We integrate a university's small satellites into their launch dispenser, and need its next one: a 2U CubeSat with antennas and a drag sail. It will photograph the ground, send signals to schools and, before launch, stand at exhibitions.

1. One satellite a year, with a display stand.
2. Dispenser: 100 x 100 x 227 mm over four 8.5 mm rails with 1 mm edge radii. Only the rails may touch it. Nothing stowed may stand more than 6.5 mm beyond their side faces.
3. Flight mass up to 3.0 kg. Launch acceleration 20 g on any axis.
4. Carry our camera (30 mm square, 16 mm lens), looking out of the lower end, and two 437 MHz transmitters with circular polarisation. Boards follow the PC/104 CubeSat pattern with its 104-pin bus.
5. Orbit: vacuum, 95 minutes a turn, 35 of them dark. Tumbling must die out without using power.
6. Supply 4 W with everything on, live on sunlight, and last 24 hours at average use without any.
7. Three independent switches keep it dead on the ground, and two until it leaves the dispenser. We must be able to charge it from outside while it is dead. Nothing deploys in the first 30 minutes.
8. The sail opens to at least 0.4 m² after three years in orbit. Drawing out the film takes up to 0.2 N at each outer corner.
9. Antennas and sail can be released and reset on the bench with hand tools.
10. The stand touches only the rails, has a base within 320 x 320 mm, and leaves a strip 70 mm deep in front for a caption card.
11. Parts and machining up to US$45,000, without launch and qualification.

# The design

**What shares 227 mm**

The dispenser fixes the outside, so the first question is how to divide the height. Measured from the lower rail ends, the camera and eight boards with their headers take the space up to 155 mm. The folded sail lies from 156 to 181 mm, its booms from 183 to 207 mm, and their spring and the antennas above that. The top panel and hinges must stay below the rail ends: the cells end at 225.8 mm and the hinge ears at 226.3 mm.

For the structure I compare four loose rails with two side frames of two rails each. With loose rails, parallelism depends on every joint. A side frame gets both its rails from one piece of 6061, so I mill two. Behind the 8.5 mm faces each rail is an angle with a 1.7 mm lip. That leaves 96.6 mm for boards 95.89 mm deep. Bottom, cross and top frames tie the sides together. At one satellite a year and this budget, tooling is out of the question, so the metal is milled, turned, laser-cut or bent, and the inside corners suit small cutters. The frames are hard anodised for the dispenser's rails and masked at threads and seats, so that they stay one conductor.

The boards stand on four M3 rods with turned spacers, and shims take up their scatter between the frames. The camera is screwed to the bottom frame and looks through a baffle, and the control board has a 38 mm window for it. One magnet and two hysteresis rods damp the tumbling. Wheels would need power, which the brief rules out.

**Power**

Fourteen cells give 2.4 V x 0.5 A = 1.2 W each. A tumbling box shows the sun on average a quarter of its cell area: 14 / 4 x 1.2 = 4.2 W, or 2.7 W over an orbit with 60 of 95 minutes lit. After losses I estimate 1.9 W in, against an average use of 1.1 W.

Two 18650 cells hold 19 Wh and last 17 hours, which is too short. Four hold 4 x 2.6 Ah x 3.7 V = 38 Wh and last 35 hours. With cradle and cover the pack weighs about 0.28 kg, so 20 g puts 55 N on it. I don't want that load to go through a 1.6 mm board and the cells' soldered strips. Four titanium screws take the cradle to the side frames, about 14 N each, through insulating washers that keep the pack's heat in. One alone would see 55 x 3.1 / 1.34 = 127 MPa, and yields at 275.

Two sprung plungers in opposite rail ends and a screwed safety pin each work a switch with its own transistor stage. Pin and service socket open through the back panel, between two solar cells. The socket charges the pack with the pin in. The pin's knob stands 5.95 mm proud, so it can stay in during loading.

**Four antennas that lie down the sides**

Circular polarisation calls for crossed elements fed in quadrature. Coiled antennas would need a bay of their own, and the height is spent. Four 2.5 mm rods of 7075 fold down the sides instead, with tips 157 mm from their hinges. Stowed, rods and hinges reach 6.2 mm beyond the rails. All four stop at 52 degrees above level.

A torsion spring of 0.4 mm wire lifts each rod. It gives about 1.7 N mm at the stop, where the rod's weight asks for 2.1 g x 80 mm x cos 52° = 1.0 N mm, so the hinge also works on the bench. The margin is thin, so a brass sleeve keeps the coil centred. A line ties each rod down over two chip resistors behind the side panel. Either is to melt it: 3.7² / 6.8 = 2 W for 15 s. A bought pin puller would be neater, but five of them would eat the budget.

**Getting a sail out between the rails**

Four quadrants of 0.1 m² need booms that reach about 447 mm from the axis. Four booms through the middles of the sides would be simplest, but then the film would have to leave at the corners, where the rails stand. Booms along the diagonals meet the rails themselves. So I run them in pairs, 15 mm to either side of each diagonal, past the rail, and each quadrant leaves through an open side. The boom eyes end 501 mm from the axis, and the film is 4 x 0.11 = 0.44 m².

The booms are eight lengths of ordinary steel tape spring, 19 x 0.1 mm, wound together on one spool. From a full radius of 15 mm the coil shrinks to √(15² − 8 x 0.12 x 450 / π) = 9.4 mm, just above the 9 mm core, in 5.9 turns. Four sprung rollers follow it down, so that it can't bloom. Printed PA12 guides press the arch back into each tape.

The film asks for 8 x 0.2 N x 15 mm = 24 N mm at the start and 15 N mm at the end. A motor would have to start after three idle years and would cost more. A power spring of 5 x 0.2 mm strip, 1.19 m long, gives about 40 N mm stowed and 20 N mm run out, so it covers that pull at both ends and leaves friction to the tapes' own strain. The price is about 1,230 MPa in the strip (40.9 x 6 / (5 x 0.2²)), above the 965 MPa of full-hard 301, so its drawing must name a harder temper. The tapes' own strain adds an estimated 160 to 190 N mm. A rotary damper therefore takes 100 N mm at 20 rpm, about 25 mm/s of boom. A nut on the shaft's thread ends the run on a clip, before the tapes' roots are loaded.

A pawl holds the spring drum. Up to 230 N mm at 23 mm is 10 N on its tooth. The 35 degree flank turns that into 7 N outward, and a line on the pawl's tail holds it with about 7 N. The line is good for 200 N, and it too runs over two burn resistors.

**Leads, assembly and the bench**

Leads rise through slots in the diagonal walls that pass finished plugs. Each side panel has one plug, with slack to hold the panel 50 mm away. The build goes upward from the bottom frame: stack, sail tray, boom housing, drum, then side frames, top and panels. The safety pin goes in before the battery, and the bus stays dead from then on.

To reset the sail, the top panel comes off and a hex key turns the drum's screw. A lock screw through the housing holds the spool while the line is renewed. An antenna is tied again at its panel.

The stand is an acrylic plate with four printed PETG feet. In each, a stud pushes a jaw against the rail. Wells under the plungers would let them out and leave only the pin to keep the satellite dead, so the feet are flat, and two of them press the plungers in by 2.5 mm, as the dispenser does.

On the bench a printed PETG cover does the same. Its corners clasp the lowest 12 mm of all four rails, below pin and socket, and two polyamide screws clamp them. At 20 N a screw that holds 2 x 2 x 20 N x 0.2 = 16 N, while plungers, switches and the cover's own weight pull with about 5 N. Both plastics creep, so the screws must be retightened before each lift. On the stand the cover lies under the satellite, between the feet.

**Check against the brief**

1. One a year with stand: met, no dedicated tooling.
2. Dispenser: met as drawn. 100 x 100 x 227 mm, the rails' outer edges rounded by 1 mm, at most 6.2 mm proud while the antennas' ties are taut; 0.2 mm of slack at a tie would use up the rest, so every tied rod must pass a gauge.
3. Mass: met by estimate, 2.6 kg in flight (2.99 kg with the stand and the bench cover). The pack's mounts are worked for 20 g; the whole is to be tested.
4. Camera, transmitters and boards: met. Polarisation to be tested, once the antenna board has its quadrature feed, which isn't in the model yet.
5. Tumbling: damped without power; how fast is to be tested. Vacuum and temperature aren't shown: outgassing, and the heat and cold at pack and damper, have to be worked out.
6. Power: 35 hours without sun against 24, but 38 / 1.7 = 22 with the heater always on: its duty in the dark and the cells' ageing have to be worked out. 4 W through 35 dark minutes takes 2.3 of 38 Wh. The sunlight balance, 1.9 W against 1.1 W, is to be tested.
7. Switches: met in the dispenser, on the stand and in the bench cover, with three before the pin comes out and two after. Missed during the build, and in the moments when the satellite is lifted from one of these to another: there only the pin keeps it dead. This stays open: it needs a clip on each switch until its plunger is in, and over the plunger from then on, or the integrator's answer whether the pin will do. Charging while dead: met. The 30 minutes rest on the computer's timer, to be tested.
8. Sail: 0.44 m² of film, and the spring exceeds the pull at both ends. Unfolding, and the spring after three years, are to be tested.
9. Bench: cutting the lines releases both. The reset needs only hand tools, but film and lines must be packed and tied afresh. Tying the pawl's line through the gap of 5 to 6 mm under the top frame is to be tested.
10. Stand: met, if the two plungers that its feet press count as part of the rail ends, which is still to be asked. Base 234 x 284 mm, with 83 mm free in front of the feet.
11. Cost: not costed; quotes must show it before release. Tape spring, 18650 cells, chip resistors as line cutters and processes without dedicated tooling serve it.

Three weak spots stay open. A stowed antenna lies across a boom's path, so the sail can't be armed until all four have risen, and one stuck rod blocks it: the hinges must move until the stowed rods clear both booms and film. The burn resistors run far above a chip's normal duty, and have to be proven in vacuum. And if the tapes give all their estimated torque, the booms will run faster than 25 mm/s; holding that takes a damper of about 200 N mm.

design.py (build123d, millimetres) builds the pieces and their assembly, and ends with product, the parts list, where each made piece names the folder of its shop programs. Its other words: bodies: what moves as one, the first standing still; joins: how the copies of a body hold; joints: a tree, each at 0 in the pose drawn; after: joints that move first; holds_by: the pair that keeps a setting, or hand, or load; stops: copies that meet at the end of a range; couples: gears, screws, belts and cables; followers: pushed along until they touch; springs: their two ends; cables: drawn only; order: each copy with the way it comes from, and how far; show: about six seconds of the product at work; comes_out: pulls right out; yearly: how many are made in a year; spec: the ratings, loads, sizes and flows of such a product. Part 1 of 4:

FILE: design.py
"""A 2U CubeSat with four hinged antennas and a drag sail, on its display feet."""
import math

from build123d import *

# Heights named _H count from the lower ends of the rails.
# ---------------------------------------------------------------- stand
PLATE_W, PLATE_D, PLATE_T, PLATE_R, PLATE_Y = 234, 284, 3, 10, -29
FOOT_T, LIFT = 12, 19
FOOT_HEEL, FOOT_TOE, FOOT_KNEE = 60, 118, 22        # radii from the satellite's axis; the knee's height
POST_IN, POST_OUT, POST_TOP = 91, 102, 46           # the base's upright
JAW_TOP, JAW_NOSE, JAW_LAND, JAW_GAP = 87, 76, 0.9, 0.3
JAW_HEEL_R, SEAM, SEAM_W, SEAM_DEPTH = 1.5, [(72, 21), (89, 21), (89, 44)], 0.5, 0.4    # a fine line round a triangle on one face of the jaw
STUD_Z, STUD_L, STUD_OUT, KEY_Z, KEY_D = 40, 20, 7.5, 30, 2.5
KEY_L, KEY_SUNK, KEY_PLAY = 14, 5, 0.2              # a pin deep in the lower hole keys the jaw to the base
LIP_T = 2             # lip behind the rail
INSERT_D, INSERT_L = 4, 6
COVER_HALF, COVER_PLAY, COVER_R, COVER_H, COVER_FLOOR = 57.5, 0.5, 3, 16, 4    # the bench cover clasps the rails' lower ends
COVER_OPEN, COVER_SCREW = 42.5, (46.5, 10)          # half the gap between its corners, and its clamping screws
RAIL_Z = PLATE_T + LIFT

# ---------------------------------------------------------------- structure
HALF, LENGTH, RAIL, RAIL_R = 50, 227, 8.5, 1        # CubeSat Design Specification, 2U
INNER = HALF - RAIL
CORNER_GAP = 0.2
WEB, RAIL_LIP = 3, 1.7                              # the rails are angles beside the boards
SEAT = HALF - WEB
FRAME_T, FRAME_H = 8, (4, 101, 148)
TOOL_R = 1.5                                        # inside corners
FRAME_NOTCH, FRAME_SCREW_Y = 46.7, 18
RING_X, RING_Y, LUG_Y = 42.5, 46.5, 38.5            # opening of a cross frame
LUG_X = (-33, 34.3, 35.5)                           # left and right of the header, and opposite it
STEP_X, STEP_Y, STEP_DEPTH = 32, 37, 3.2            # room for the rods' nuts
WELL_HALF, FLOOR_T = 36, 2.5                        # bottom frame
BAR_H, TOP_H, WINDOW_R = (213.5, 214.5), 220.5, 4   # set 1.5 down, so that only the rails' ends meet the dispenser
TONGUE_T = 2.2
LEDGE_H = TOP_H - TONGUE_T
TOP_OPEN, TONGUE_Y, TONGUE_SCREW = 34, 39, (44.2, 20)
TRAP_W, TRAP_DEPTH = 8, 1.3
SKIN_T, SKIN_SCREW = 1.5, (20, 45)                  # bottom plate
RELIEF_X, RELIEF_UP, RELIEF_IN = -28.5, 1.2, 2      # each middle bar stands clear of the burn resistors behind its panel
CLEAR = {2: 2.2, 2.5: 2.7, 3: 3.2}                  # close clearance holes
SINK = {2: 4.5, 2.5: 5.6, 3: 6.72}                  # ISO 10642 heads
PITCH = {2: 0.4, 2.5: 0.45, 3: 0.5, 4: 0.7, 5: 0.8}
LEAD_IN = 0.3

# ---------------------------------------------------------------- solar panels
PCB_T = 1.6
PANEL_W, PANEL_L = 82.6, 152
PANEL_SCREW_X, PANEL_SCREW_UP = 27.5, 3             # each row lies so far above its frame's underside
CELL_W, CELL_L, CELL_CROP, CELL_T = 80, 40, 13.5, 0.3
CELL_Y = [27 + 48 * k for k in range(3)]
TOP_CELL_X = (22.5, -27)
TAB_X, TAB_W, TAB_L, TAB_T, TAB_SLOT = (-34, -16, 16), 7, 6.7, 0.2, 0.9
DIODE_SIDE = 12.5
TOP_SCREW = (25, 44.5)
THIN_PCB_T, TOP_GAP = 0.8, 2.6
TOP_PANEL_H = TOP_H + THIN_PCB_T + TOP_GAP
REST_W, REST_L, REST_T, REST_Y = 5, 4, 1.5, 97.3    # a soft rest for the stowed antenna, on the middle cell's outer tab
TIE_Y, TIE_X, TIE_BURNER_X, LINE_HOLE = 96, (-39.3, -28.5), (-36.4, -31.4), 1    # its burn line, and two resistors behind the panel

# ---------------------------------------------------------------- board stack
# What stands inside the frame has its own x and y, half a turn from the satellite's: the bus lies at the front, and leaves the back free for pin and port
BOARD_W, BOARD_D, BOARD_R = 90.17, 95.89, 2         # PC/104 CubeSat board
RODS = [(-40, -42.87), (40, -42.87), (37.47, 42.87), (-36.2, 42.87)]    # PC/104 holes
PIN_PITCH, PIN_COLUMNS, PIN_ROWS, HEADER_AT = 2.54, 26, 4, (0.64, 40.96)    # PC/104 bus, 104 pins
PIN_W, PIN_HOLE, PIN_TAIL, PIN_STUB, SOCKET_DEPTH, HEADER_GAP = 0.64, 1, 10, 2, 7, 4
SPACER_D, SPACER_EDGE = 5, 0.1
GAP, GAP_TALL, GAP_LOW, GAP_SHORT = 15, 22.8, 6.6, 3.7
SHIM_D, SHIM_T = 6, 0.5                             # picked on assembly, to take up the boards' scatter between two frames
CONTROL_H = FRAME_H[0] + FRAME_T + GAP_LOW
PAYLOAD_H, POWER_H, BATTERY_H = (CONTROL_H + k * (PCB_T + GAP) for k in (1, 2, 3))
ATTITUDE_H = BATTERY_H + PCB_T + GAP_TALL
COMPUTER_H, RADIO_H, SCHOOL_H = (FRAME_H[1] + FRAME_T - STEP_DEPTH + GAP_SHORT + k * (PCB_T + GAP) for k in range(3))
SHIELDED_H = (PAYLOAD_H, COMPUTER_H, RADIO_H, SCHOOL_H)
ROD_L, ROD_TOP_H = 150, 155.8
CONTROL_W, CONTROL_WINDOW = 93.2, 38
COIL_W, COIL_T, COIL_AT = 12, 8, [(-6, y) for y in (-20, 0, 20)]    # the power board's inductors
SHIELD_W, SHIELD_D, SHIELD_T, SHIELD_WALL, SHIELD_ROOF, SHIELD_SCREW, SHIELD_BOSS = 78, 50, 7, 1.5, 1.5, (35, 21), 7

# ---------------------------------------------------------------- battery
BATT_D, BATT_L, BATT_Y = 18.4, 65, -6.5             # 18650 cells
BATT_X = [19.4 * (k - 1.5) for k in range(4)]
TROUGH_D = 18.8                                     # the largest 18650 is 18.6; the cells are bedded in silicone
CRADLE_W, CRADLE_D, CRADLE_T, CRADLE_SCREW = 90, 50, 10.5, (41, 14)
COVER_D = 38                                        # it lies between the attitude board's screw heads
PACK_SCREW_Y, PACK_SCREW_UP, PACK_THREAD = 14, 3.5, 6.5    # the side frames carry the pack, on titanium screws and insulators that keep its heat in
PACK_H, INSULATOR_D, INSULATOR_T = BATTERY_H + PCB_T + PACK_SCREW_UP, 7, SEAT - CRADLE_W / 2
PACK_BAR_W, PACK_BAR_SET, PACK_HOLE, PACK_WELL_D, PACK_SEAT = 14, 0.5, 4, 7, 1.1    # the bar stands back from the panel's tracks; its holes take up the stack's scatter
BATT_UP = CRADLE_T
STRIP_W, STRIP_L, STRIP_T, STRIP_LEG_X, STRIP_LEG_W, STRIP_HOLE, STRIP_TAIL = 66, 8, 0.3, 19, 2, 2.4, 2.6
STRIP_SHOULDER, PACK_MARGIN = 6, 0.75               # no track or via lies within this margin of the cradle or of the strips' shoulders, which stand on the board
HEATER_W, HEATER_D, HEATER_T = 40, 24, 0.25

# ---------------------------------------------------------------- camera and attitude parts
CAMERA_W, CAMERA_T, CAMERA_H, CAMERA_SCREW, LENS_D, LENS_L = 30, 12, 20.5, 10.5, 16, 13.5
BAFFLE_D, BAFFLE_PILOT, BAFFLE_PILOT_L, BAFFLE_BORE = 36, 22, 2, 19
BAFFLE_L = CAMERA_H - FRAME_H[0] - FLOOR_T
HOLDER_AT, HOLDER_L, HOLDER_W, HOLDER_T, HOLDER_SCREW = (-31, -31), 62, 10, 7, (14, 52)
MAGNET_D, MAGNET_L, MAGNET_AT = 6, 12, (32, 17)     # 50 from the hysteresis rods, with its middle in their plane
MAGNET_BAR_L, MAGNET_BAR_T, MAGNET_SCREW = 20, 6, 7
DAMPER_D, DAMPER_L, DAMPER_FROM, DAMPER_OFF = 2, 48, 7, 2.4

# ---------------------------------------------------------------- deployment switches
PLUNGER_AT, STROKE, OVERTRAVEL = (44.6, 44.5), 2.5, 0.4    # a plunger can sink below its rail's end
PLUNGER_D, COLLAR_D, COLLAR_T, STEM_D, STEM_TOP_H, RUNNING = 3, 4, 1, 1.8, 12.3, 0.06
NEST_X, NEST_Y, NEST_DEPTH, STEM_SLOT = 42.3, 42.2, 6.4, 2.1
GUIDE_UP = NEST_DEPTH - STROKE - OVERTRAVEL
COIL_SPRING = dict(wire=0.3, outer=3.9, active_coils=4, free_length=7.9, fitted_length=NEST_DEPTH - COLLAR_T - STROKE)
SWITCH_W, SWITCH_D, SWITCH_T, BUTTON_D, BUTTON_OUT, BUTTON_IN, PRESSED = 3.4, 4.2, 3.2, 1.4, 1.8, 1, 1.2

# ---------------------------------------------------------------- safety pin and service port
# Both open through the back panel, between two cells, where a dispenser has its access ports
SAFETY_X, SAFETY_UP, SAFETY_L, SAFETY_TIP_D, SAFETY_TIP_L, SAFETY_NECK = 27.5, SWITCH_W / 2, 8, 2.2, 2.5, 1.2
SAFETY_H, EDGE_Y = POWER_H + PCB_T + SAFETY_UP, -BOARD_D / 2
SAFETY_SWITCH_Y = EDGE_Y + SAFETY_L + BUTTON_OUT - PRESSED
KNOB_D, KNOB_T, KNOB_EYE, KNOB_EYE_AT = 5.5, 8, 2, 5.8    # knurled, with an eye for its streamer; it stands within the 6.5 that a dispenser leaves
PIN_BLOCK_W, PIN_BLOCK_D, PIN_BLOCK_T, PIN_BLOCK_SCREW = 17, 6, 5, (6, 3.4)
BELLY_W, BELLY_T, BELLY_NOTCH = 6, 1.5, (6.2, 7)    # the block reaches into a notch of the power board, to give its thread a wall
PORT_X, PORT_POLES, PORT_WINDOW, PORT_TONGUE = 5.5, 8, (11, 5), (13, 1.5)
KNOB_HOLE, LAMP_X, LAMP_HOLE = 6.2, -25, 1.5

# ---------------------------------------------------------------- sail module; u runs along a diagonal, v across it
TRAY_H, TRAY_FLOOR, TRAY_T, TRAY_SCREW = 156, 4, 25.4, (44.7, 8)
WALL_T, WALL_END, WALL_START, RELIEF_W = 9, 62.5, 34, 6.2
WALL_SCREW_U, WAY_U = 51, 42                        # long screws and cable ways
WAY_W, WAY_L, WAY_D = 6.2, 8.6, 8                   # slots in the walls and holes in the boards pass a finished plug
WAY = WAY_U * math.cos(math.radians(45))
LOWER_H = TRAY_H + TRAY_T
HOUSING_H, HOUSING_T, HOUSING_FLOOR = LOWER_H + PCB_T, 24, 2
FLOOR_H, UPPER_H = HOUSING_H + HOUSING_FLOOR, HOUSING_H + HOUSING_T
DECK_H = UPPER_H + PCB_T
FENCE_IN, FENCE_OUT, FENCE_END, FENCE_T, CROTCH_R, FLOOR_R = 15.4, 16.8, 47.5, 6.5, 10, 3
TAPE_W, TAPE_R, FLAT_R, TAPE_TIP, TAPE_EYE = 19, 18, 4000, 53, 1    # its width laid flat, and the radius of its arch when free and when wound
TAPE_CHORD = 2 * TAPE_R * math.sin(TAPE_W / 2 / TAPE_R)
TAPE_T, LAYER_T = 0.2, 0.12                         # the tape is 0.1 thick, and takes 0.12 in the coil with its paint
TAPE_FLAT, TAPE_CURVED, BOOM_START = 26, 37, 39     # the guide presses the arch back into it
GUIDE_AT, GUIDE_L, GUIDE_PLAY, GUIDE_LIP, GUIDE_GAP, GUIDE_PILOT = (42.5, 8.5), 10, 0.25, 2, 0.2, (1.7, 7)
WOUND_R, CORE_D, BOOM_TRAVEL = 15, 18, 450
EMPTY_R = math.sqrt(WOUND_R ** 2 - 8 * LAYER_T * BOOM_TRAVEL / math.pi)
SPOOL_TRAVEL = round(360 * (WOUND_R - EMPTY_R) / (8 * LAYER_T))
CHEEK_D, LOW_CHEEK_T, CHEEK_T, CHEEK_GAP, COLLAR_WELL_D = 2 * WOUND_R, 1.3, 0.8, TAPE_W + 0.5, 8.6
SPOOL_L = LOW_CHEEK_T + CHEEK_GAP + CHEEK_T
SHAFT_D, SHAFT_JOURNAL, SHAFT_SEAT, SHAFT_COLLAR_D, SHAFT_COLLAR_T, PRESS = 6, 5.9, 8, 8, 0.6, 0.02
SHAFT_SPIGOT, SHAFT_HEX, SHAFT_HEX_L, SHAFT_TAPPED, SHAFT_THREAD, SHAFT_RUN_OUT = 5, 4, 1.8, 7, 5, 1.2
TAIL_D, TAIL_FLATS, TAIL_FLATS_L, TAIL_H = 4, 3, 7, 164
BUSH_D, BUSH_L, BUSH_FLANGE_D, BUSH_FLANGE_T, BUSH_PRESS = 8, 2.2, 12, 1.5, 0.08
BUSH_BORE = SHAFT_D + 0.1                           # it closes by 0.1 when the bush is pressed in
BUSH_NOSE_D, BUSH_NOSE_L = 7.8, 1                   # with the stop nut under it, the spool can't lift off its lock
SPOOL_H = HOUSING_H + BUSH_L
SHAFT_H, TAPE_H = SPOOL_H + SHAFT_COLLAR_T, SPOOL_H + LOW_CHEEK_T + CHEEK_GAP / 2
LOCK_X, LOCK_SEAT, LOCK_L, LOCK_THREAD = 4.5, 32, 20, 10    # on the ground, a screw with a streamer runs through the housing into the spool's lower cheek
LOCK_SLOT, LOCK_PLAY, LOCK_GROOVE = 3, 0.1, (12.5, 23.5)    # the cheek's notch bears on one side of it, and a groove in the floor on the other
STOP_AF, STOP_T, STOP_SLOT, STOP_LEAD = 8, 2.5, (12.5, 8.2), 0.8    # a nut runs down the shaft's thread and lands on a clip when the booms are out
STOP_CLIP = dict(outer=7, groove=3.2, thickness=0.6)    # DIN 6799, size 3.2
STOP_RUN = PITCH[SHAFT_THREAD] * SPOOL_TRAVEL / 360
STOP_H = HOUSING_H - BUSH_FLANGE_T - SHAFT_RUN_OUT - STOP_T
BRAKE_D, BRAKE_T, BRAKE_FLANGE_T, BRAKE_SCREW, BRAKE_EAR_D, HUB_D = 20, 14, 1.5, 14, 7, 24    # a rotary damper in the tray's hub
ROTOR_D, ROTOR_L, VANE_D, VANE_L = 8, 12, 16, 9
ROLLER_D, ROLLER_L, ROLLER_H, AXLE_D, AXLE_HEAD_D, AXLE_HEAD_T = 18, 15, 188.7, 4, 5, 3.2
ROLLER_V = WOUND_R - ROLLER_D / 2
ROLLER_AT = (math.sqrt((WOUND_R + ROLLER_D / 2) ** 2 - ROLLER_V ** 2), ROLLER_V)
ARM_AT, ARM_H, ARM_W, ARM_T, ARM_HUB_L, ARM_BORE, ARM_SWING = (26, -6.5), 203.8, 5, 3, 12.3, 3, 27    # each roller follows the coil down to the core
ARM_L, ARM_TURN = math.dist(ARM_AT, ROLLER_AT), math.degrees(math.atan2(ROLLER_AT[1] - ARM_AT[1], ROLLER_AT[0] - ARM_AT[0]))
ARM_SPRING = dict(wire=0.8, radius=3, pitch=0.85, angle=5 * 360 + 170, legs=(12.5, 11.6), preload=80)    # 4 N on the full coil, 3 N on the core
MANDREL_D, STUB_D, STUB_L, PARTER_STUB_L = 4.6, 2.5, 1.5, 4
PARTER_D, PARTER_AT = 6, (18.2, 18.2)
DRUM_H, DRUM_D, DRUM_T, DRUM_WELL, DRUM_BORE = DECK_H + 0.4, 48, 10.3, 6, 38
HOOK_W, HOOK_DEPTH, KEY_HOLE_D = 1.6, 2.5, 8        # a hex key in the drum's screw winds the booms in again
ARBOR_D, ARBOR_L, ARBOR_FLANGE_D, ARBOR_FLANGE_T, ARBOR_FOOT, ARBOR_FOOT_L, SLIT_W = 10, 6.3, 37, 1, 12, 1.5, 1.5
DOG_L, DOG_W, DOG_T, DOG_DEPTH, DOG_PLAY = 20, 8, 2, 1.9, 0.15    # a loose key couples drum and shaft once the spring is wound
NOTCH_ROOT, NOTCH_Y, NOTCH_RAMP, NOTCH_R = 21.5, (-1.5, 2), 35, 1    # the ramp lets go up to a friction of 0.7
SPIRAL_W, SPIRAL_T, SPIRAL_R, SPIRAL_STEP, SPIRAL_HALVES, TANG_R, TANG_IN = 5, 0.2, 6.2, 0.22, 37, 1, 3.2
SPIRAL_WOUND = 12                                   # turns from free, 7 of them from let down in the drum: about 40 N mm stowed and 20 with the booms out
SPIRAL_EYE, SPIRAL_EASE = 2, 4                      # half turns: a closed eye keeps the tang in the arbor when let down, and the next ones open by steps
PAWL_AT, PAWL_T, PAWL_HUB_D, PAWL_BACK, PAWL_NOSE, PAWL_SWING = (23, 20), 3, 8, 7, 35, 12
TOOTH_TIP, TOOTH_TOP, TOOTH_ROOT, PAWL_EYE, PAWL_EYE_D, PAWL_SWITCH = 22.3, 1.5, 25, (4.3, -32.5), 1, 20
PIVOT_D, PIVOT_L, PIVOT_HEAD_D, PIVOT_HEAD_T, PEG_D, PEG_L = 4, 6.8, 6, 1, 2, 6
PAWL_SPRING = dict(wire=0.6, radius=2.8, pitch=0.65, angle=4 * 360 + 90, legs=(10, 12), preload=75)
PEG_AT = (PAWL_SPRING["radius"] + PAWL_SPRING["wire"] / 2 + PEG_D / 2, -10)
ANCHOR_AT = (PAWL_AT[0] - 7, PAWL_AT[1] + PAWL_SPRING["radius"] + PAWL_SPRING["wire"] / 2 + PIVOT_D / 2)
LINE_TURN, LINE_STATIONS = -135, (13.5, 21, 25, 29)    # from the pawl's eye the burn line runs under a bridge, over two resistors and into a hole
BRIDGE_WIRE, BRIDGE_R, BRIDGE_BEND, BRIDGE_FOOT, BRIDGE_TOP = 0.8, 1.5, 30, 1.2, 0.6    # it holds the line 0.2 below the resistors' tops
BURNER_L, BURNER_W, BURNER_T, BURNER_OHMS = 3.2, 1.6, 0.6, 6.8    # size 1206
SAIL_TIE, KNOT_D, KNOT_DEPTH = 47.8, 2.5, 2         # a thread across each pocket's mouth
BRASS_AT, BRASS_D, BRASS_STUD = (15, 45), 4.8, 4
BRASS_L = BAR_H[1] - DECK_H
BRASS_THREAD, BRASS_SUNK = 4.6, 1                   # its screw's head lies below the top frame's face
SAIL_PLY, SAIL_FRONT, SAIL_BACK = 1.7, 47.5, 14       # each ply is a bundle of folds
SAIL_FOLDS = [(19, 0), (6, 0), (-4, 1.5), (-17, 0.5), (-20, 3), (-12, 5), (4, 3.8), (17, 3), (20, 6), (12, 7.6), (-2, 7), (-18, 8),
              (-27, 12), (-16, 12.5), (-4, 10), (7, 11), (17, 10), (19, 12), (12, 15), (2, 14), (-9, 15), (-20, 15.5), (-22, 17.5),
              (-12, 18.8), (-2, 17.5), (6, 18.6), (14, 18)]

# ---------------------------------------------------------------- antennas
ANTENNA_X, PIVOT_R, RISE = -35, 53.2, 52            # a symmetric turnstile: all four stop at the same rise above level
SET_AT = (39, 52, 44, 42)
ANTENNA_D, ANTENNA_L, ANTENNA_ROOT, ANTENNA_THREAD = 2.5, 153.5, 3.5, 4
SOCKET_BORE, SOCKET_BORE_L = 2.55, 4.5              # bears the plain rod, so that no bending reaches its thread
BLOCK_W, BLOCK_GAP, BLOCK_UNDER, BLOCK_OVER, BLOCK_FRONT, BLOCK_BACK, EAR_R = 8.4, 5.8, 2, 0.4, 2.55, 17.5, 3
BLOCK_SCREWS, HEAD_POCKET_D, HEAD_POCKET_DEPTH = (10.5, 15), 5.2, 2.7
HINGE_H = TOP_H + THIN_PCB_T + BLOCK_UNDER
REST_OUT, REST_DROP = HALF + PCB_T + TAB_T + REST_T - PIVOT_R, HINGE_H - FRAME_H[0] - REST_Y - REST_L / 2
STOWED = 90 - math.degrees(math.atan2(REST_OUT, REST_DROP) + math.asin(ANTENNA_D / 2 / math.hypot(REST_OUT, REST_DROP)))    # below level, on its rest
KNUCKLE_W, FORK_W, FORK_END, YOKE_END, SOCKET_W, SOCKET_END, HUB_R, HEEL_FILLET = 5.6, 3.6, 2.6, 4, 4, 11.5, 2, 0.5
HINGE_D, HINGE_HEAD_D, HINGE_HEAD_T, HINGE_L, CLIP_GROOVE, CLIP_T, CLIP_D = 2, 3.6, 0.8, 9.8, 1.5, 0.4, 4
HINGE_SPRING = dict(wire=0.4, radius=2.2, pitch=0.42, angle=7 * 360 + RISE, legs=(5, 5), preload=42)
HINGE_SLEEVE_D, HINGE_SLEEVE_L, HINGE_SLEEVE_EDGE = 3.6, FORK_W - 0.2, 0.1    # keeps the spring's coil centred on the pin
LEG_NOTCH = 4                                       # room in the antenna board for a spring's leg
TOP_WINDOW = (22, WAY, 24, 10)                      # for the top panel's plug

# ---------------------------------------------------------------- plugs, as (x, y, the way that the lead leaves)
PLUG_D, PLUG_T, PLUG_PITCH, PLUG_RIM, PLUG_OUT = 4.25, 2.9, 1, 3, 1.5    # JST SH, side entry
COAX_W, COAX_T, COAX_NECK = 3, 2.5, 3.5             # Hirose U.FL
PANEL_PLUG, TOP_PLUG = (-4, 55, 0), (27, WAY, 180)
SERVICE_PLUG = (PORT_X, -46.5, -90)
POWER_PLUGS = [(14, -36, -90), (36, 12, 0), (-36, 22, -90), (-36, -12, 180), (17, WAY, 0)]
HEATER_PLUG, CAMERA_PLUG, BURN_PLUG, RELEASE_PLUG = (-26, 31, 0), (33, 0, 180), (-14, 30.5, 180), (-32, 8, 90)
COAX_PLUGS = [(-18, -WAY, 180), (18, -WAY, 0)]

LOW = (Align.CENTER, Align.CENTER, Align.MIN)
HIGH = (Align.CENTER, Align.CENTER, Align.MAX)
SIDES = [Rot(0, 0, 90 * k) for k in range(4)]       # front, right, back, left
DIAGONALS = [Rot(0, 0, 45 + 90 * k) for k in range(4)]


def four(x, y):
    """A point and its three mirror images."""
    return [(x, y), (-x, y), (-x, -y), (x, -y)]


def around(turns, x, y):
    """A point's place after each of the turns about z."""
    return [tuple((turn * Pos(x, y)).position)[:2] for turn in turns]


def polar(radius, count, start=0):
    return around([Rot(0, 0, start + 360 * k / count) for k in range(count)], radius, 0)


def at_height(points, z):
    return [(x, y, z) for x, y in points]


def near(shapes, points):
    """The vertices that lie at the points."""
    return [v for v in shapes if any(math.dist((v.X, v.Y), p) < 0.01 for p in points)]


# ================================================================ structure
# Threads, screw seats and the lands under boards and shims are masked from the anodising, so that all frames are one conductor.
# They are earthed at the power board's rods, the antenna board's screws and the release board's bay screws
def make_side_frame():
    """Two rails with their cross members; the outer face is x = 0."""
    with BuildPart() as frame:
        with BuildSketch(Plane.YZ) as ladder:
            with Locations((0, (FRAME_H[0] + TOP_H) / 2)):
                Rectangle(2 * INNER, TOP_H - FRAME_H[0])
            with Locations((HALF - RAIL / 2, LENGTH / 2), (RAIL / 2 - HALF, LENGTH / 2)):
                Rectangle(RAIL, LENGTH)
            fillet(near(ladder.vertices(), [(s * INNER, h) for s in (1, -1) for h in (FRAME_H[0], TOP_H)]), TOOL_R)
            bars = sorted([*[(h, h + FRAME_T) for h in FRAME_H], (PACK_H - PACK_BAR_W / 2, PACK_H + PACK_BAR_W / 2), (BAR_H[0], TOP_H)])
            for (_, low), (high, _) in zip(bars, bars[1:]):
                with Locations((0, (low + high) / 2)):
                    RectangleRounded(2 * INNER, high - low, WINDOW_R if high == BAR_H[0] else TOOL_R, mode=Mode.SUBTRACT)
            with Locations(*[(s * (INNER - TOOL_R), TRAY_H + WINDOW_R / 2) for s in (1, -1)]):    # reliefs for the tray's floor
                SlotCenterToCenter(WINDOW_R, 2 * TOOL_R, rotation=90, mode=Mode.SUBTRACT)
            with Locations((-INNER, FRAME_H[1] + RELIEF_UP)):    # over the burn resistors
                RectangleRounded(INNER + RELIEF_X, FRAME_T, TOOL_R, align=(Align.MIN, Align.MAX), mode=Mode.SUBTRACT)
        extrude(amount=-RAIL)
        fillet(frame.edges().filter_by(Axis.Z).filter_by(lambda e: abs(e.center().X) < 0.01 and abs(e.center().Y) > HALF - 0.01), RAIL_R)
        with BuildSketch(Plane.YZ.offset(-WEB)):    # room for the stack, and the ledge for the top frame
            with Locations((0, (FRAME_H[0] + TRAY_H) / 2)):
                RectangleRounded(2 * (HALF - RAIL_LIP), TRAY_H - FRAME_H[0], TOOL_R)
            with Locations((0, TRAY_H), (0, FRAME_H[0]), (0, LEDGE_H + RAIL)):
                RectangleRounded(2 * INNER, 2 * RAIL, TOOL_R)
        extrude(amount=-RAIL, mode=Mode.SUBTRACT)
        with Locations((0, 0, PACK_H)):    # the battery's bar
            Box(2 * PACK_BAR_SET, 2 * INNER, 2 * PACK_BAR_W, mode=Mode.SUBTRACT)
        with Locations(Plane.YZ):
            with Locations(*PACK_SCREWS):
                CounterBoreHole(PACK_HOLE / 2, PACK_WELL_D / 2, WEB - PACK_SEAT, WEB)
            with Locations(*FRAME_SCREWS):
                CounterSinkHole(CLEAR[3] / 2, SINK[3] / 2, WEB, 90)
            with Locations(*PANEL_SCREWS):
                Hole(CLEAR[2.5] / 2, WEB)
        with Locations((PLUNGER_AT[0] - HALF, PLUNGER_AT[1], 0)):
            Cylinder(PLUNGER_D / 2, FRAME_H[0], align=LOW, mode=Mode.SUBTRACT)
        with Locations(*[(TONGUE_SCREW[0] - HALF, s * TONGUE_SCREW[1], LEDGE_H) for s in (1, -1)]):
            Cylinder(2.5 / 2, LEDGE_H - BAR_H[0], align=HIGH, mode=Mode.SUBTRACT)
    return frame.part


FRAME_SCREWS = [(s * FRAME_SCREW_Y, h + FRAME_T / 2) for h in FRAME_H for s in (1, -1)]
PANEL_SCREWS = [(s * PANEL_SCREW_X, h + PANEL_SCREW_UP) for h in FRAME_H[:2] for s in (1, -1)]
PACK_SCREWS = [(s * PACK_SCREW_Y, PACK_H) for s in (1, -1)]
# Tapped holes in the edges of a frame: the point on its face, the way in, the thread
EDGE_HOLES = ([((sx * SEAT, sy * FRAME_SCREW_Y, FRAME_T / 2), (-sx, 0, 0), 3) for sx, sy in four(1, 1)]
              + [((sx * SEAT, sy * PANEL_SCREW_X, PANEL_SCREW_UP), (-sx, 0, 0), 2.5) for sx, sy in four(1, 1)]
              + [((sx * PANEL_SCREW_X, sy * HALF, PANEL_SCREW_UP), (0, -sy, 0), 2.5) for sx, sy in four(1, 1)])
EDGE_DEPTH = 6.5


def frame_outline():
    with BuildSketch() as outline:
        Rectangle(2 * SEAT, 2 * FRAME_NOTCH)
        Rectangle(2 * INNER, 2 * HALF)
        fillet(near(outline.vertices(), four(INNER, FRAME_NOTCH)), TOOL_R)
    return outline.sketch


def make_cross_frame():
    left, right, front = LUG_X
    with BuildPart() as frame:
        with BuildSketch():
            add(frame_outline())
            with BuildSketch(mode=Mode.SUBTRACT) as opening:
                Polygon((-front, -RING_Y), (front, -RING_Y), (front, -LUG_Y), (RING_X, -LUG_Y), (RING_X, LUG_Y), (right, LUG_Y), (right, RING_Y),
                        (left, RING_Y), (left, LUG_Y), (-RING_X, LUG_Y), (-RING_X, -LUG_Y), (-front, -LUG_Y), align=None)
                fillet(opening.vertices(), TOOL_R)
        extrude(amount=FRAME_T)
        with Locations(*[(x, y, FRAME_T) for x, y in four(STEP_X + RAIL * 2, STEP_Y + RAIL * 2)]):
            Box(RAIL * 4, RAIL * 4, STEP_DEPTH, align=HIGH, mode=Mode.SUBTRACT)
        with BuildSketch():    # over the burn resistors
            with Locations(*[turn * Pos(RELIEF_X, RELIEF_IN - HALF) for turn in SIDES[::2]]):
                RectangleRounded(HALF + RELIEF_X, FRAME_T, TOOL_R, align=Align.MAX)
        extrude(amount=RELIEF_UP, mode=Mode.SUBTRACT)
        with Locations(*RODS):
            Hole(CLEAR[3] / 2)
        with Locations(*four(*TRAY_SCREW)):
            Hole(2.5 / 2)
        for start, way, thread in EDGE_HOLES:
            with Locations(Plane(start, z_dir=way)):
                Cylinder(thread / 2, EDGE_DEPTH, align=LOW, mode=Mode.SUBTRACT)
    return frame.part


def make_bottom_frame():
    with BuildPart() as frame:
        extrude(frame_outline(), FRAME_T)
        with BuildSketch(Plane.XY.offset(FLOOR_T)):
            RectangleRounded(2 * WELL_HALF, 2 * WELL_HALF, 6)
        extrude(amount=FRAME_T, mode=Mode.SUBTRACT)
        with BuildSketch():    # nests for the plungers' springs
            with Locations(*[(s * (NEST_X + RAIL), s * (NEST_Y + RAIL)) for s in (1, -1)]):
                RectangleRounded(2 * RAIL, 2 * RAIL, TOOL_R)
        extrude(amount=NEST_DEPTH, mode=Mode.SUBTRACT)
        with BuildSketch():
            with Locations(*[(s * (PLUNGER_AT[0] + WEB), s * PLUNGER_AT[1]) for s in (1, -1)]):
                SlotCenterToCenter(2 * WEB, STEM_SLOT)
            Circle(BAFFLE_PILOT / 2)
        extrude(amount=FRAME_T, mode=Mode.SUBTRACT)
        with Locations(*RODS):
            Hole(3 / 2)
        with Locations(*four(*SKIN_SCREW)):
            Hole(2.5 / 2)
        with Locations(*[Pos(x, y) * Rot(180, 0, 0) for x, y in four(CAMERA_SCREW, CAMERA_SCREW)]):
            CounterSinkHole(CLEAR[2.5] / 2, SINK[2.5] / 2, FLOOR_T, 90)
        for start, way, thread in EDGE_HOLES:
            with Locations(Plane(start, z_dir=way)):
                Cylinder(thread / 2, EDGE_DEPTH, align=LOW, mode=Mode.SUBTRACT)
    return frame.part


HINGE_SCREWS = [p for y in BLOCK_SCREWS for p in around(SIDES, ANTENNA_X, y - PIVOT_R)]
TOP_FRAME_T = TOP_H - BAR_H[1]


def make_top_frame():
    """The front and back bars show between the rails; its tongues lie on the side frames' ledges."""
    with BuildPart() as frame:
        with BuildSketch() as outline:
            Rectangle(2 * INNER, 2 * HALF)
            Rectangle(2 * SEAT, 2 * TONGUE_Y)
            fillet(near(outline.vertices(), four(INNER, TONGUE_Y)), TOOL_R)
            RectangleRounded(2 * TOP_OPEN, 2 * TOP_OPEN, WINDOW_R, mode=Mode.SUBTRACT)
        extrude(amount=TOP_FRAME_T)
        with Locations((INNER + RAIL, 0), (-INNER - RAIL, 0)):
            Box(2 * RAIL, 2 * HALF, TOP_FRAME_T - TONGUE_T, align=LOW, mode=Mode.SUBTRACT)
        with Locations(*four(TOP_SCREW[0], TOP_SCREW[1] - RAIL / 2)):
            Box(TRAP_W, 3 * RAIL, TRAP_DEPTH, align=LOW, mode=Mode.SUBTRACT)
        with BuildSketch(Plane.XY.offset(TOP_FRAME_T)):    # room for the hinges' screw heads
            with Locations(*[turn * Pos(ANTENNA_X, sum(BLOCK_SCREWS) / 2 - PIVOT_R) for turn in SIDES]):
                SlotCenterToCenter(BLOCK_SCREWS[1] - BLOCK_SCREWS[0], HEAD_POCKET_D, rotation=90)
        extrude(amount=-HEAD_POCKET_DEPTH, mode=Mode.SUBTRACT)
        with Locations(*four(*TOP_SCREW)):
            Hole(2 / 2)
        for points, sunk in ((four(*TONGUE_SCREW), 0), (four(*BRASS_AT), BRASS_SUNK)):
            with Locations(*at_height(points, TOP_FRAME_T)):
                CounterSinkHole(CLEAR[2.5] / 2, SINK[2.5] / 2 + sunk, TOP_FRAME_T, 90)
    return frame.part


def notched_square(more=0):
    """The satellite's section without its rails; more: room for the round corners of the side frames."""
    with BuildSketch() as square:
        Rectangle(2 * HALF, 2 * HALF)
        with Locations(*four(HALF, HALF)):
            RectangleRounded(2 * (RAIL + CORNER_GAP), 2 * (RAIL + CORNER_GAP + more), 0.6, mode=Mode.SUBTRACT)
    return square.sketch


def make_bottom_plate():
    with BuildPart() as plate:
        with BuildSketch():
            add(notched_square(TOOL_R))
            Circle(BAFFLE_PILOT / 2, mode=Mode.SUBTRACT)
            with Locations(*four(*SKIN_SCREW)):
                Circle(CLEAR[2.5] / 2, mode=Mode.SUBTRACT)
        extrude(amount=SKIN_T)
    return plate.part


def turned(points):
    """A solid of revolution about z, from its half section as (radius, z)."""
    with BuildPart() as part:
        with BuildSketch(Plane.XZ):
            Polygon(*points, align=None)
        revolve(axis=Axis.Z)
    return part.part


def sleeve(outer, bore, length, lead=LEAD_IN):
    with BuildPart() as part:
        Cylinder(outer / 2, length, align=LOW)
        Hole(bore / 2)
        chamfer(part.edges().filter_by(GeomType.CIRCLE), lead)
    return part.part


def make_spacer():
    return sleeve(SPACER_D, CLEAR[3], GAP, SPACER_EDGE)


def make_tall_spacer():
    return sleeve(SPACER_D, CLEAR[3], GAP_TALL, SPACER_EDGE)


def make_low_spacer():
    return sleeve(SPACER_D, CLEAR[3], GAP_LOW - SHIM_T, SPACER_EDGE)


def make_short_spacer():
    return sleeve(SPACER_D, CLEAR[3], GAP_SHORT - SHIM_T, SPACER_EDGE)


def make_top_spacer():
    return sleeve(SPACER_D, CLEAR[2], TOP_GAP, SPACER_EDGE)


# ================================================================ circuit boards
PINS = [(HEADER_AT[0] + PIN_PITCH * (i - (PIN_COLUMNS - 1) / 2), HEADER_AT[1] + PIN_PITCH * (j - (PIN_ROWS - 1) / 2))
        for j in range(PIN_ROWS) for i in range(PIN_COLUMNS)]
CABLE_WAYS = around(DIAGONALS, WAY_U, 0)
WALL_SCREWS = around(DIAGONALS, WALL_SCREW_U, 0)
ARM_POSTS, PARTERS, SAIL_TIES = around(DIAGONALS, *ARM_AT), around(DIAGONALS, *PARTER_AT), around(SIDES, 0, -SAIL_TIE)
CRADLE_SCREWS = [(x, y + BATT_Y) for x, y in four(*CRADLE_SCREW)]
STRIP_Y = (BATT_Y - BATT_L / 2 - STRIP_T / 2, BATT_Y + BATT_L / 2 + STRIP_T / 2)
STRIP_LEGS = [(s * STRIP_LEG_X, y) for y in STRIP_Y for s in (1, -1)]
HOLDER_HOLES = [(HOLDER_SCREW[1], DAMPER_OFF - 0.4), (DAMPER_OFF - 0.4, HOLDER_SCREW[1]), (HOLDER_SCREW[0], DAMPER_OFF - 0.4)]
MAGNET_HOLES = [(-MAGNET_SCREW, 0), (MAGNET_SCREW, 0)]
HOLDER_SCREWS = [(x + at[0], y + at[1]) for at, holes in ((HOLDER_AT, HOLDER_HOLES), (MAGNET_AT, MAGNET_HOLES)) for x, y in holes]
PIN_BLOCK_HOLES = [(s * PIN_BLOCK_SCREW[0], PIN_BLOCK_SCREW[1]) for s in (1, -1)]
PIN_BLOCK_SCREWS = [(SAFETY_X + x, EDGE_Y + y) for x, y in PIN_BLOCK_HOLES]
LINE_WAY = Pos(*PAWL_AT) * Pos(*PAWL_EYE) * Rot(0, 0, LINE_TURN)
BRIDGE_AT, *SAIL_BURNERS, LINE_END = (around([LINE_WAY], far, 0)[0] for far in LINE_STATIONS)


def board(outline, thickness, *holes):
    """A bare board: its outline, and its holes as (diameter, points)."""
    with BuildPart() as part:
        with BuildSketch():
            add(outline)
            for diameter, points in holes:
                with Locations(*points):
                    Circle(diameter / 2, mode=Mode.SUBTRACT)
        extrude(amount=thickness)
    return part.part


def stack_board(*holes, ways=(), width=BOARD_W, window=0):
    with BuildSketch() as outline:
        RectangleRounded(width, BOARD_D, BOARD_R)
        if window:
            RectangleRounded(window, window, BOARD_R, mode=Mode.SUBTRACT)
    ways = [(WAY_D, [CABLE_WAYS[k] for k in ways])] if ways else []
    return board(outline.sketch, PCB_T, (CLEAR[3], RODS), (PIN_HOLE, PINS), *ways, *holes)


def make_control_board():
    return stack_board(width=CONTROL_W, window=CONTROL_WINDOW)


def make_payload_board():
    return stack_board((CLEAR[2.5], four(*SHIELD_SCREW)))


def make_power_board():
    """A tongue brings the service socket up to the access panel, and a notch takes the pin block."""
    with BuildPart() as part:
        add(stack_board((CLEAR[2], PIN_BLOCK_SCREWS)))
        with Locations((PORT_X, EDGE_Y)):
            Box(PORT_TONGUE[0], 2 * PORT_TONGUE[1], PCB_T, align=LOW)
        roots = [(PORT_X + s * PORT_TONGUE[0] / 2, EDGE_Y) for s in (1, -1)]
        fillet(part.edges().filter_by(Axis.Z).filter_by(lambda edge: bool(near(edge.vertices(), roots))), 1)
        with BuildSketch():
            with Locations((SAFETY_X, EDGE_Y)):
                RectangleRounded(BELLY_NOTCH[0], 2 * BELLY_NOTCH[1], 1)
        extrude(amount=PCB_T, mode=Mode.SUBTRACT)
    return part.part


def make_battery_board():
    return stack_board((CLEAR[3], CRADLE_SCREWS), (STRIP_HOLE, STRIP_LEGS), ways=[0])


def make_attitude_board():
    return stack_board((CLEAR[2], HOLDER_SCREWS), ways=[0])


def make_computer_board():
    return stack_board((CLEAR[2.5], four(*SHIELD_SCREW)), ways=[0])


def make_radio_board():
    return stack_board((CLEAR[2.5], four(*SHIELD_SCREW)), ways=[0, 1])


def make_school_board():
    return stack_board((CLEAR[2.5], four(*SHIELD_SCREW)), ways=[0, 1, 2, 3])


PANEL_HOLES = [(s * PANEL_SCREW_X, h - FRAME_H[0] + PANEL_SCREW_UP) for h in FRAME_H for s in (1, -1)]


def make_side_panel():
    with BuildSketch() as outline:
        Rectangle(PANEL_W, PANEL_L, align=(Align.CENTER, Align.MIN))
    return board(outline.sketch, PCB_T, (CLEAR[2.5], PANEL_HOLES), (LINE_HOLE, [(x, TIE_Y) for x in TIE_X]))


def make_access_panel():
    """The back panel: a side panel with openings for the safety pin's knob, the service socket and the lamp."""
    with BuildPart() as panel:
        add(make_side_panel())
        with BuildSketch(Pos(0, SAFETY_H - FRAME_H[0])):
            with Locations((SAFETY_X, 0)):
                Circle(KNOB_HOLE / 2)
            with Locations((PORT_X, 0)):
                RectangleRounded(*PORT_WINDOW, 1)
            with Locations((LAMP_X, 0)):
                Circle(LAMP_HOLE / 2)
        extrude(amount=PCB_T, mode=Mode.SUBTRACT)
    return panel.part


def make_top_panel():
    with BuildPart() as panel:
        extrude(notched_square(), PCB_T)
        with Locations(*at_height(four(*TOP_SCREW), PCB_T)):
            CounterSinkHole(CLEAR[2] / 2, SINK[2] / 2, PCB_T, 90)
    return panel.part


def make_antenna_board():
    with BuildSketch() as outline:
        add(notched_square(TOOL_R))
        with Locations(*[turn * Pos(ANTENNA_X, -HALF) for turn in SIDES]):
            RectangleRounded(LEG_NOTCH, 2 * LEG_NOTCH, 1, mode=Mode.SUBTRACT)
        with Locations(TOP_WINDOW[:2]):
            RectangleRounded(*TOP_WINDOW[2:], 1, mode=Mode.SUBTRACT)
    return board(outline.sketch, THIN_PCB_T, (CLEAR[2], four(*TOP_SCREW) + HINGE_SCREWS), (WAY_D, [CABLE_WAYS[2]]), (KEY_HOLE_D, [(0, 0)]))


def cable_slots():
    with BuildSketch() as slots:
        with Locations(*[turn * Pos(WAY_U, 0) for turn in DIAGONALS]):
            SlotOverall(WAY_L, WAY_W)
    return slots.sketch


def make_lower_bay_plate():
    with BuildSketch() as outline:
        add(notched_square())
        add(cable_slots(), mode=Mode.SUBTRACT)
    return board(outline.sketch, PCB_T, (CLEAR[3], WALL_SCREWS), (BUSH_FLANGE_D + 0.2, [(0, 0)]), (LINE_HOLE, SAIL_TIES))


def make_release_board():
    """The upper bay plate; it carries the sail's burn resistors, and keys the spring's arbor."""
    with BuildSketch() as outline:
        add(notched_square())
        add(cable_slots(), mode=Mode.SUBTRACT)
        RectangleRounded(ARBOR_FOOT + 0.1, ARBOR_FOOT + 0.1, BOARD_R, mode=Mode.SUBTRACT)
    return board(outline.sketch, PCB_T, (CLEAR[3], WALL_SCREWS), (CLEAR[2.5], four(*BRASS_AT)), (STUB_D + 0.1, ARM_POSTS + PARTERS),
                 (CLEAR[2], [PAWL_AT, ANCHOR_AT]), (LINE_HOLE, [LINE_END]))


def make_solar_cell():
    w, l, c = CELL_W / 2, CELL_L / 2, CELL_CROP
    with BuildPart() as cell:
        with BuildSketch():
            Polygon((-w, -l), (w, -l), (w, l - c), (w - c, l), (c - w, l), (-w, l - c), align=None)
        extrude(amount=CELL_T)
    return cell.part


def make_bypass_diode():
    with BuildPart() as diode:
        with BuildSketch():
            Polygon((0, 0), (0, -DIODE_SIDE), (DIODE_SIDE, 0), align=None)
        extrude(amount=CELL_T)
    return diode.part


def make_cell_tab():
    with BuildPart() as tab:
        with BuildSketch():
            Rectangle(TAB_W, TAB_L)
            with GridLocations((TAB_W + TAB_SLOT) / 4, TAB_L + 0.6, 3, 2):
                Rectangle(TAB_SLOT, TAB_L / 2, mode=Mode.SUBTRACT)
        extrude(amount=TAB_T)
    return tab.part


def make_antenna_rest():
    with BuildPart() as rest:
        Box(REST_W, REST_L, REST_T, align=LOW)
    return rest.part


def header(gap, tail):
    """A stack-through header on a board whose underside is z = 0; gap is the room to the next board."""
    top = PCB_T + gap - HEADER_GAP
    with BuildPart() as part:
        with Locations((*HEADER_AT, PCB_T)):
            Box(PIN_PITCH * PIN_COLUMNS, PIN_PITCH * PIN_ROWS, top - PCB_T, align=LOW)
        with Locations(*at_height(PINS, PCB_T)):
            Box(PIN_W, PIN_W, PCB_T + tail, align=HIGH)
        with Locations(*at_height(PINS, top)):
            Box(PIN_HOLE, PIN_HOLE, SOCKET_DEPTH, align=HIGH, mode=Mode.SUBTRACT)
    return part.part


def plug(poles):
    """A side-entry socket with its plug in it; the lead leaves toward +x."""
    with BuildPart() as part:
        Box(PLUG_D, PLUG_PITCH * (poles - 1) + PLUG_RIM, PLUG_T, align=LOW)
        with Locations((PLUG_D / 2, 0, PLUG_T / 2)):
            Box(2 * PLUG_OUT, PLUG_PITCH * poles + 1, PLUG_T - 0.8)
    return part.part


def make_service_socket():
    """JST SH, side entry; its mouth is toward +x."""
    with BuildPart() as part:
        Box(PLUG_D, PLUG_PITCH * (PORT_POLES - 1) + PLUG_RIM, PLUG_T, align=LOW)
        with Locations((PLUG_D / 2, 0, PLUG_T / 2)):
            Box(PLUG_D + PLUG_OUT, PLUG_PITCH * PORT_POLES + 1, PLUG_T - 0.8, mode=Mode.SUBTRACT)
    return part.part


def make_coax_plug():
    with BuildPart() as part:
        Box(COAX_W, COAX_W, 0.4, align=LOW)
        Cylinder(1.2, COAX_T, align=LOW)
        with Locations((COAX_NECK / 2, 0, COAX_T - 0.8)):
            Box(COAX_NECK, 1.6, 1.4)
    return part.part


def make_burn_resistor():
    with BuildPart() as part:
        Box(BURNER_L, BURNER_W, BURNER_T, align=LOW)
    return part.part


BRIDGE_HALF = BRIDGE_FOOT + 2 * BRIDGE_R * math.sin(math.radians(BRIDGE_BEND)) + BRIDGE_TOP / 2

def make_line_bridge():
    """A hump of wire along x, with a foot to solder at each end."""
    with BuildPart() as bridge:
        with BuildLine(Plane.XZ) as path:
            edge = Line((-BRIDGE_HALF, BRIDGE_WIRE / 2), (BRIDGE_FOOT - BRIDGE_HALF, BRIDGE_WIRE / 2))
            for sense, length in ((1, BRIDGE_TOP), (-1, BRIDGE_FOOT)):
                for bend in (sense * BRIDGE_BEND, -sense * BRIDGE_BEND):
                    edge = JernArc(edge @ 1, edge % 1, BRIDGE_R, bend)
                edge = Line(edge @ 1, edge @ 1 + (edge % 1) * length)
        with BuildSketch(Plane.YZ.offset(-BRIDGE_HALF)):
            with Locations((0, BRIDGE_WIRE / 2)):
                Circle(BRIDGE_WIRE / 2)
        sweep(path=path.wire())
    return bridge.part


def make_inductor():
    with BuildPart() as part:
        with BuildSketch():
            RectangleRounded(COIL_W, COIL_W, 2)
        extrude(amount=COIL_T - 0.4)
        Cylinder(COIL_W / 2 - 1.5, COIL_T, align=LOW)
    return part.part


def make_shield():
    with BuildPart() as shield:
        with BuildSketch():
            RectangleRounded(SHIELD_W, SHIELD_D, 3)
        extrude(amount=SHIELD_T)
        with BuildSketch() as room:
            Rectangle(SHIELD_W - 2 * SHIELD_WALL, SHIELD_D - 2 * SHIELD_BOSS)
            Rectangle(SHIELD_W - 2 * SHIELD_BOSS, SHIELD_D - 2 * SHIELD_WALL)
            fillet(room.vertices(), 2.5)
        extrude(amount=SHIELD_T - SHIELD_ROOF, mode=Mode.SUBTRACT)
        with Locations(*four(*SHIELD_SCREW)):
            Hole(2.5 / 2)
    return shield.part


# ================================================================ battery, camera, attitude parts
def cradle_half(depth, hole):
    with BuildPart() as half:
        Box(CRADLE_W, depth, CRADLE_T, align=LOW)
        with Locations(*[(x, 0, BATT_UP) for x in BATT_X]):
            Cylinder(TROUGH_D / 2, depth, rotation=(90, 0, 0), mode=Mode.SUBTRACT)
        with Locations(*four(*CRADLE_SCREW)):
            Hole(hole / 2)
    return half.part


# Tapped holes in the cradle's ends: the point on its face, and the way in
PACK_HOLES = [((sx * CRADLE_W / 2, sy * PACK_SCREW_Y - BATT_Y, PACK_SCREW_UP), (-sx, 0, 0)) for sx, sy in four(1, 1)]


def make_battery_cradle():
    with BuildPart() as cradle:
        add(cradle_half(CRADLE_D, CLEAR[3]))
        with Locations(*[Plane(start, z_dir=way) for start, way in PACK_HOLES]):
            Cylinder(3 / 2, PACK_THREAD, align=LOW, mode=Mode.SUBTRACT)
    return cradle.part


def make_battery_cover():
    return cradle_half(COVER_D, 3)


def make_bus_strip():
    """Flat; its middle line y = 0 runs through the cells' axes, and its legs go through the board."""
    with BuildPart() as strip:
        with BuildSketch():
            RectangleRounded(STRIP_W, STRIP_L, 1)
            with Locations((STRIP_LEG_X, 0), (-STRIP_LEG_X, 0)):
                Rectangle(STRIP_LEG_W, BATT_UP + STRIP_TAIL, align=(Align.CENTER, Align.MAX))
                Rectangle(STRIP_SHOULDER, BATT_UP, align=(Align.CENTER, Align.MAX))
        extrude(amount=STRIP_T)
    return strip.part


def make_battery_cell():
    with BuildPart() as cell:
        Cylinder(BATT_D / 2, BATT_L - 1.2, align=LOW)
        chamfer(cell.edges().filter_by(GeomType.CIRCLE), 0.4)
        Cylinder(3.3, BATT_L, align=LOW)
    return cell.part


def make_heater():
    with BuildPart() as heater:
        Box(HEATER_W, HEATER_D, HEATER_T, align=LOW)
    return heater.part


def make_camera():
    with BuildPart() as camera:
        with BuildSketch():
            RectangleRounded(CAMERA_W, CAMERA_W, 2)
        extrude(amount=CAMERA_T)
        Cylinder(LENS_D / 2 - 2, LENS_L, align=HIGH)
        with Locations((0, 0, -LENS_L)):
            Cylinder(LENS_D / 2, LENS_L * 0.7, align=LOW)
            Cone(LENS_D / 2 - 1, LENS_D / 2 - 3, 1.5, align=LOW, mode=Mode.SUBTRACT)
        with Locations(*four(CAMERA_SCREW, CAMERA_SCREW)):
            Cylinder(2.5 / 2, 5, align=LOW, mode=Mode.SUBTRACT)
    return camera.part


def make_lens_baffle():
    with BuildPart() as baffle:
        Cylinder(BAFFLE_D / 2, BAFFLE_L, align=LOW)
        Cylinder((BAFFLE_PILOT - RUNNING) / 2, BAFFLE_PILOT_L, align=HIGH)
        chamfer(baffle.edges().filter_by(GeomType.CIRCLE).sort_by(Axis.Z)[0], LEAD_IN)
        Hole(BAFFLE_BORE / 2)
        with Locations(*four(CAMERA_SCREW, CAMERA_SCREW)):
            Hole(CLEAR[2.5] / 2)
    return baffle.part


def make_magnet_holder():
    """The magnet stands on the board, bonded in the bore."""
    with BuildPart() as holder:
        with BuildSketch():
            RectangleRounded(MAGNET_BAR_L, HOLDER_W, 3)
        extrude(amount=MAGNET_BAR_T)
        Hole((MAGNET_D + 0.1) / 2)
        with Locations(*MAGNET_HOLES):
            Hole(2 / 2)
    return holder.part


def make_rod_holder():
    """An angle: a hysteresis rod lies in each leg."""
    w = HOLDER_W / 2
    with BuildPart() as holder:
        with BuildSketch() as angle:
            Polygon((-w, -w), (HOLDER_L - w, -w), (HOLDER_L - w, w), (w, w), (w, HOLDER_L - w), (-w, HOLDER_L - w), align=None)
            fillet(angle.vertices(), 3)
        extrude(amount=HOLDER_T)
        with BuildSketch(Plane.XY.offset(HOLDER_T)):
            for place in DAMPERS:
                with Locations(place * Pos(DAMPER_L / 2, 0)):
                    SlotCenterToCenter(DAMPER_L - 1, DAMPER_D + 0.2)
        extrude(amount=-DAMPER_D, mode=Mode.SUBTRACT)
        with Locations(*HOLDER_HOLES):
            Hole(2 / 2)
    return holder.part


DAMPERS = [Pos(DAMPER_FROM, -DAMPER_OFF), Pos(-DAMPER_OFF, DAMPER_FROM) * Rot(0, 0, 90)]


def pin(diameter, length, lead=0.2):
    with BuildPart() as part:
        Cylinder(diameter / 2, length, align=LOW)
        chamfer(part.edges().filter_by(GeomType.CIRCLE), lead)
    return part.part


# ================================================================ deployment switches
def make_plunger():
    """z = 0 is the collar's underside, which rests on the rail's end block when the plunger is out."""
    with BuildPart() as plunger:
        Cylinder((PLUNGER_D - RUNNING) / 2, FRAME_H[0] + STROKE, align=HIGH)
        Cylinder(COLLAR_D / 2, COLLAR_T, align=LOW)
        Cylinder(PLUNGER_D / 2, GUIDE_UP, align=LOW)
        Cylinder(STEM_D / 2, STEM_TOP_H - FRAME_H[0], align=LOW)
        ends = plunger.edges().filter_by(GeomType.CIRCLE).sort_by(Axis.Z)
        chamfer([ends[0], ends[-1]], LEAD_IN)
    return plunger.part


def make_plunger_spring():
    with BuildPart() as spring:
        Cylinder(COIL_SPRING["outer"] / 2, COIL_SPRING["fitted_length"], align=LOW)
        Hole(COIL_SPRING["outer"] / 2 - COIL_SPRING["wire"])
    return spring.part


def make_safety_pin():
    with BuildPart() as part:
        Cylinder(KNOB_D / 2, KNOB_T, align=HIGH)
        chamfer(part.edges().filter_by(GeomType.CIRCLE).sort_by(Axis.Z)[0], LEAD_IN)
        Cylinder(SAFETY_TIP_D / 2, SAFETY_L, align=LOW)
        chamfer(part.edges().filter_by(GeomType.CIRCLE).sort_by(Axis.Z)[-1], LEAD_IN)
        with Locations((0, 0, SAFETY_NECK)):
            Cylinder(3 / 2, SAFETY_L - SAFETY_TIP_L - SAFETY_NECK, align=LOW)
        with Locations((0, 0, -KNOB_EYE_AT)):
            Cylinder(KNOB_EYE / 2, KNOB_D, rotation=(90, 0, 0), mode=Mode.SUBTRACT)
    return part.part


def make_pin_block():
    """The safety pin's nut. Its origin is on top of the power board, at the board's edge."""
    with BuildPart() as block:
        Box(PIN_BLOCK_W, PIN_BLOCK_D, PIN_BLOCK_T, align=(Align.CENTER, Align.MIN, Align.MIN))
        Box(BELLY_W, PIN_BLOCK_D, BELLY_T, align=(Align.CENTER, Align.MIN, Align.MAX))
        with Locations(*PIN_BLOCK_HOLES):
            Hole(2 / 2)
        with Locations(Plane.XZ * Pos(0, SAFETY_UP)):
            Hole(3 / 2)
    return block.part


def make_switch():
    """z = 0 is the face out of which the button stands."""
    with BuildPart() as switch:
        Box(SWITCH_W, SWITCH_D, SWITCH_T, align=HIGH)
        Hole(BUTTON_D / 2 + 0.03, BUTTON_OUT + BUTTON_IN)
    return switch.part


def make_switch_button():
    with BuildPart() as button:
        with Locations((0, 0, BUTTON_OUT)):
            Cylinder(BUTTON_D / 2, BUTTON_OUT + BUTTON_IN, align=HIGH)
    return button.part


# ================================================================ sail module
def rail_notches():
    """Room for the four rails, with a cutter's relief at each inner edge."""
    with BuildSketch() as notches:
        with Locations(*four(HALF, HALF)):
            Rectangle(2 * RAIL + CORNER_GAP, 2 * RAIL + CORNER_GAP)
        with Locations(*[turn * Pos(WALL_END + RELIEF_W / 2, 0) for turn in DIAGONALS]):
            SlotCenterToCenter(10, RELIEF_W)
    return notches.sketch


BRAKE_HOLES, TRAY_THREAD, BRAKE_THREAD = polar(BRAKE_SCREW, 2, 45), 10, 8


def make_sail_tray():
    """A floor with diagonal walls: one pocket a side, for a quadrant of the sail. The hub holds the damper and the stop nut."""
    with BuildPart() as tray:
        with BuildSketch():
            Rectangle(2 * HALF, 2 * HALF)
        extrude(amount=TRAY_FLOOR)
        with BuildSketch() as cross:
            Circle(HUB_D / 2)
            for turn in (45, -45):
                Rectangle(2 * WALL_END, WALL_T, rotation=turn)
            fillet([v for v in cross.vertices() if math.hypot(v.X, v.Y) < HUB_D and min(abs(v.X), abs(v.Y)) > 1], 6)
        extrude(amount=TRAY_T)
        extrude(rail_notches(), TRAY_T, mode=Mode.SUBTRACT)
        with BuildSketch():
            add(cable_slots())
            RectangleRounded(*STOP_SLOT, FLOOR_R, rotation=45)
        extrude(amount=TRAY_T, mode=Mode.SUBTRACT)
        chamfer(tray.edges().group_by(Axis.Z)[-1].filter_by(lambda e: math.hypot(e.center().X, e.center().Y) < HUB_D / 3), STOP_LEAD)    # leads the stop nut in
        Cylinder(BRAKE_D / 2 + 0.1, BRAKE_T + 0.2, align=LOW, mode=Mode.SUBTRACT)
        with Locations(*BRAKE_HOLES):
            Cylinder(2.5 / 2, BRAKE_THREAD, align=LOW, mode=Mode.SUBTRACT)
        with Locations(*at_height(WALL_SCREWS, TRAY_T)):
            Hole(3 / 2, TRAY_THREAD)
        with Locations(*at_height(four(*TRAY_SCREW), TRAY_FLOOR)):
            CounterSinkHole(CLEAR[2.5] / 2, SINK[2.5] / 2, TRAY_FLOOR, 90)
        with Locations(*[Pos(x, y) * Rot(180, 0, 0) for x, y in SAIL_TIES]):
            CounterBoreHole(LINE_HOLE / 2, KNOT_D / 2, KNOT_DEPTH, TRAY_FLOOR)
    return tray.part


GUIDE_SCREWS = [p for s in (1, -1) for p in around(DIAGONALS, GUIDE_AT[0], s * GUIDE_AT[1])]
LOCK_OFF, LOCK_GROOVE_H = (LOCK_SLOT - 2) / 2 - LOCK_PLAY, SPOOL_H - 2 / 2 - LOCK_PLAY    # groove and notch lie so far to either side of the lock screw
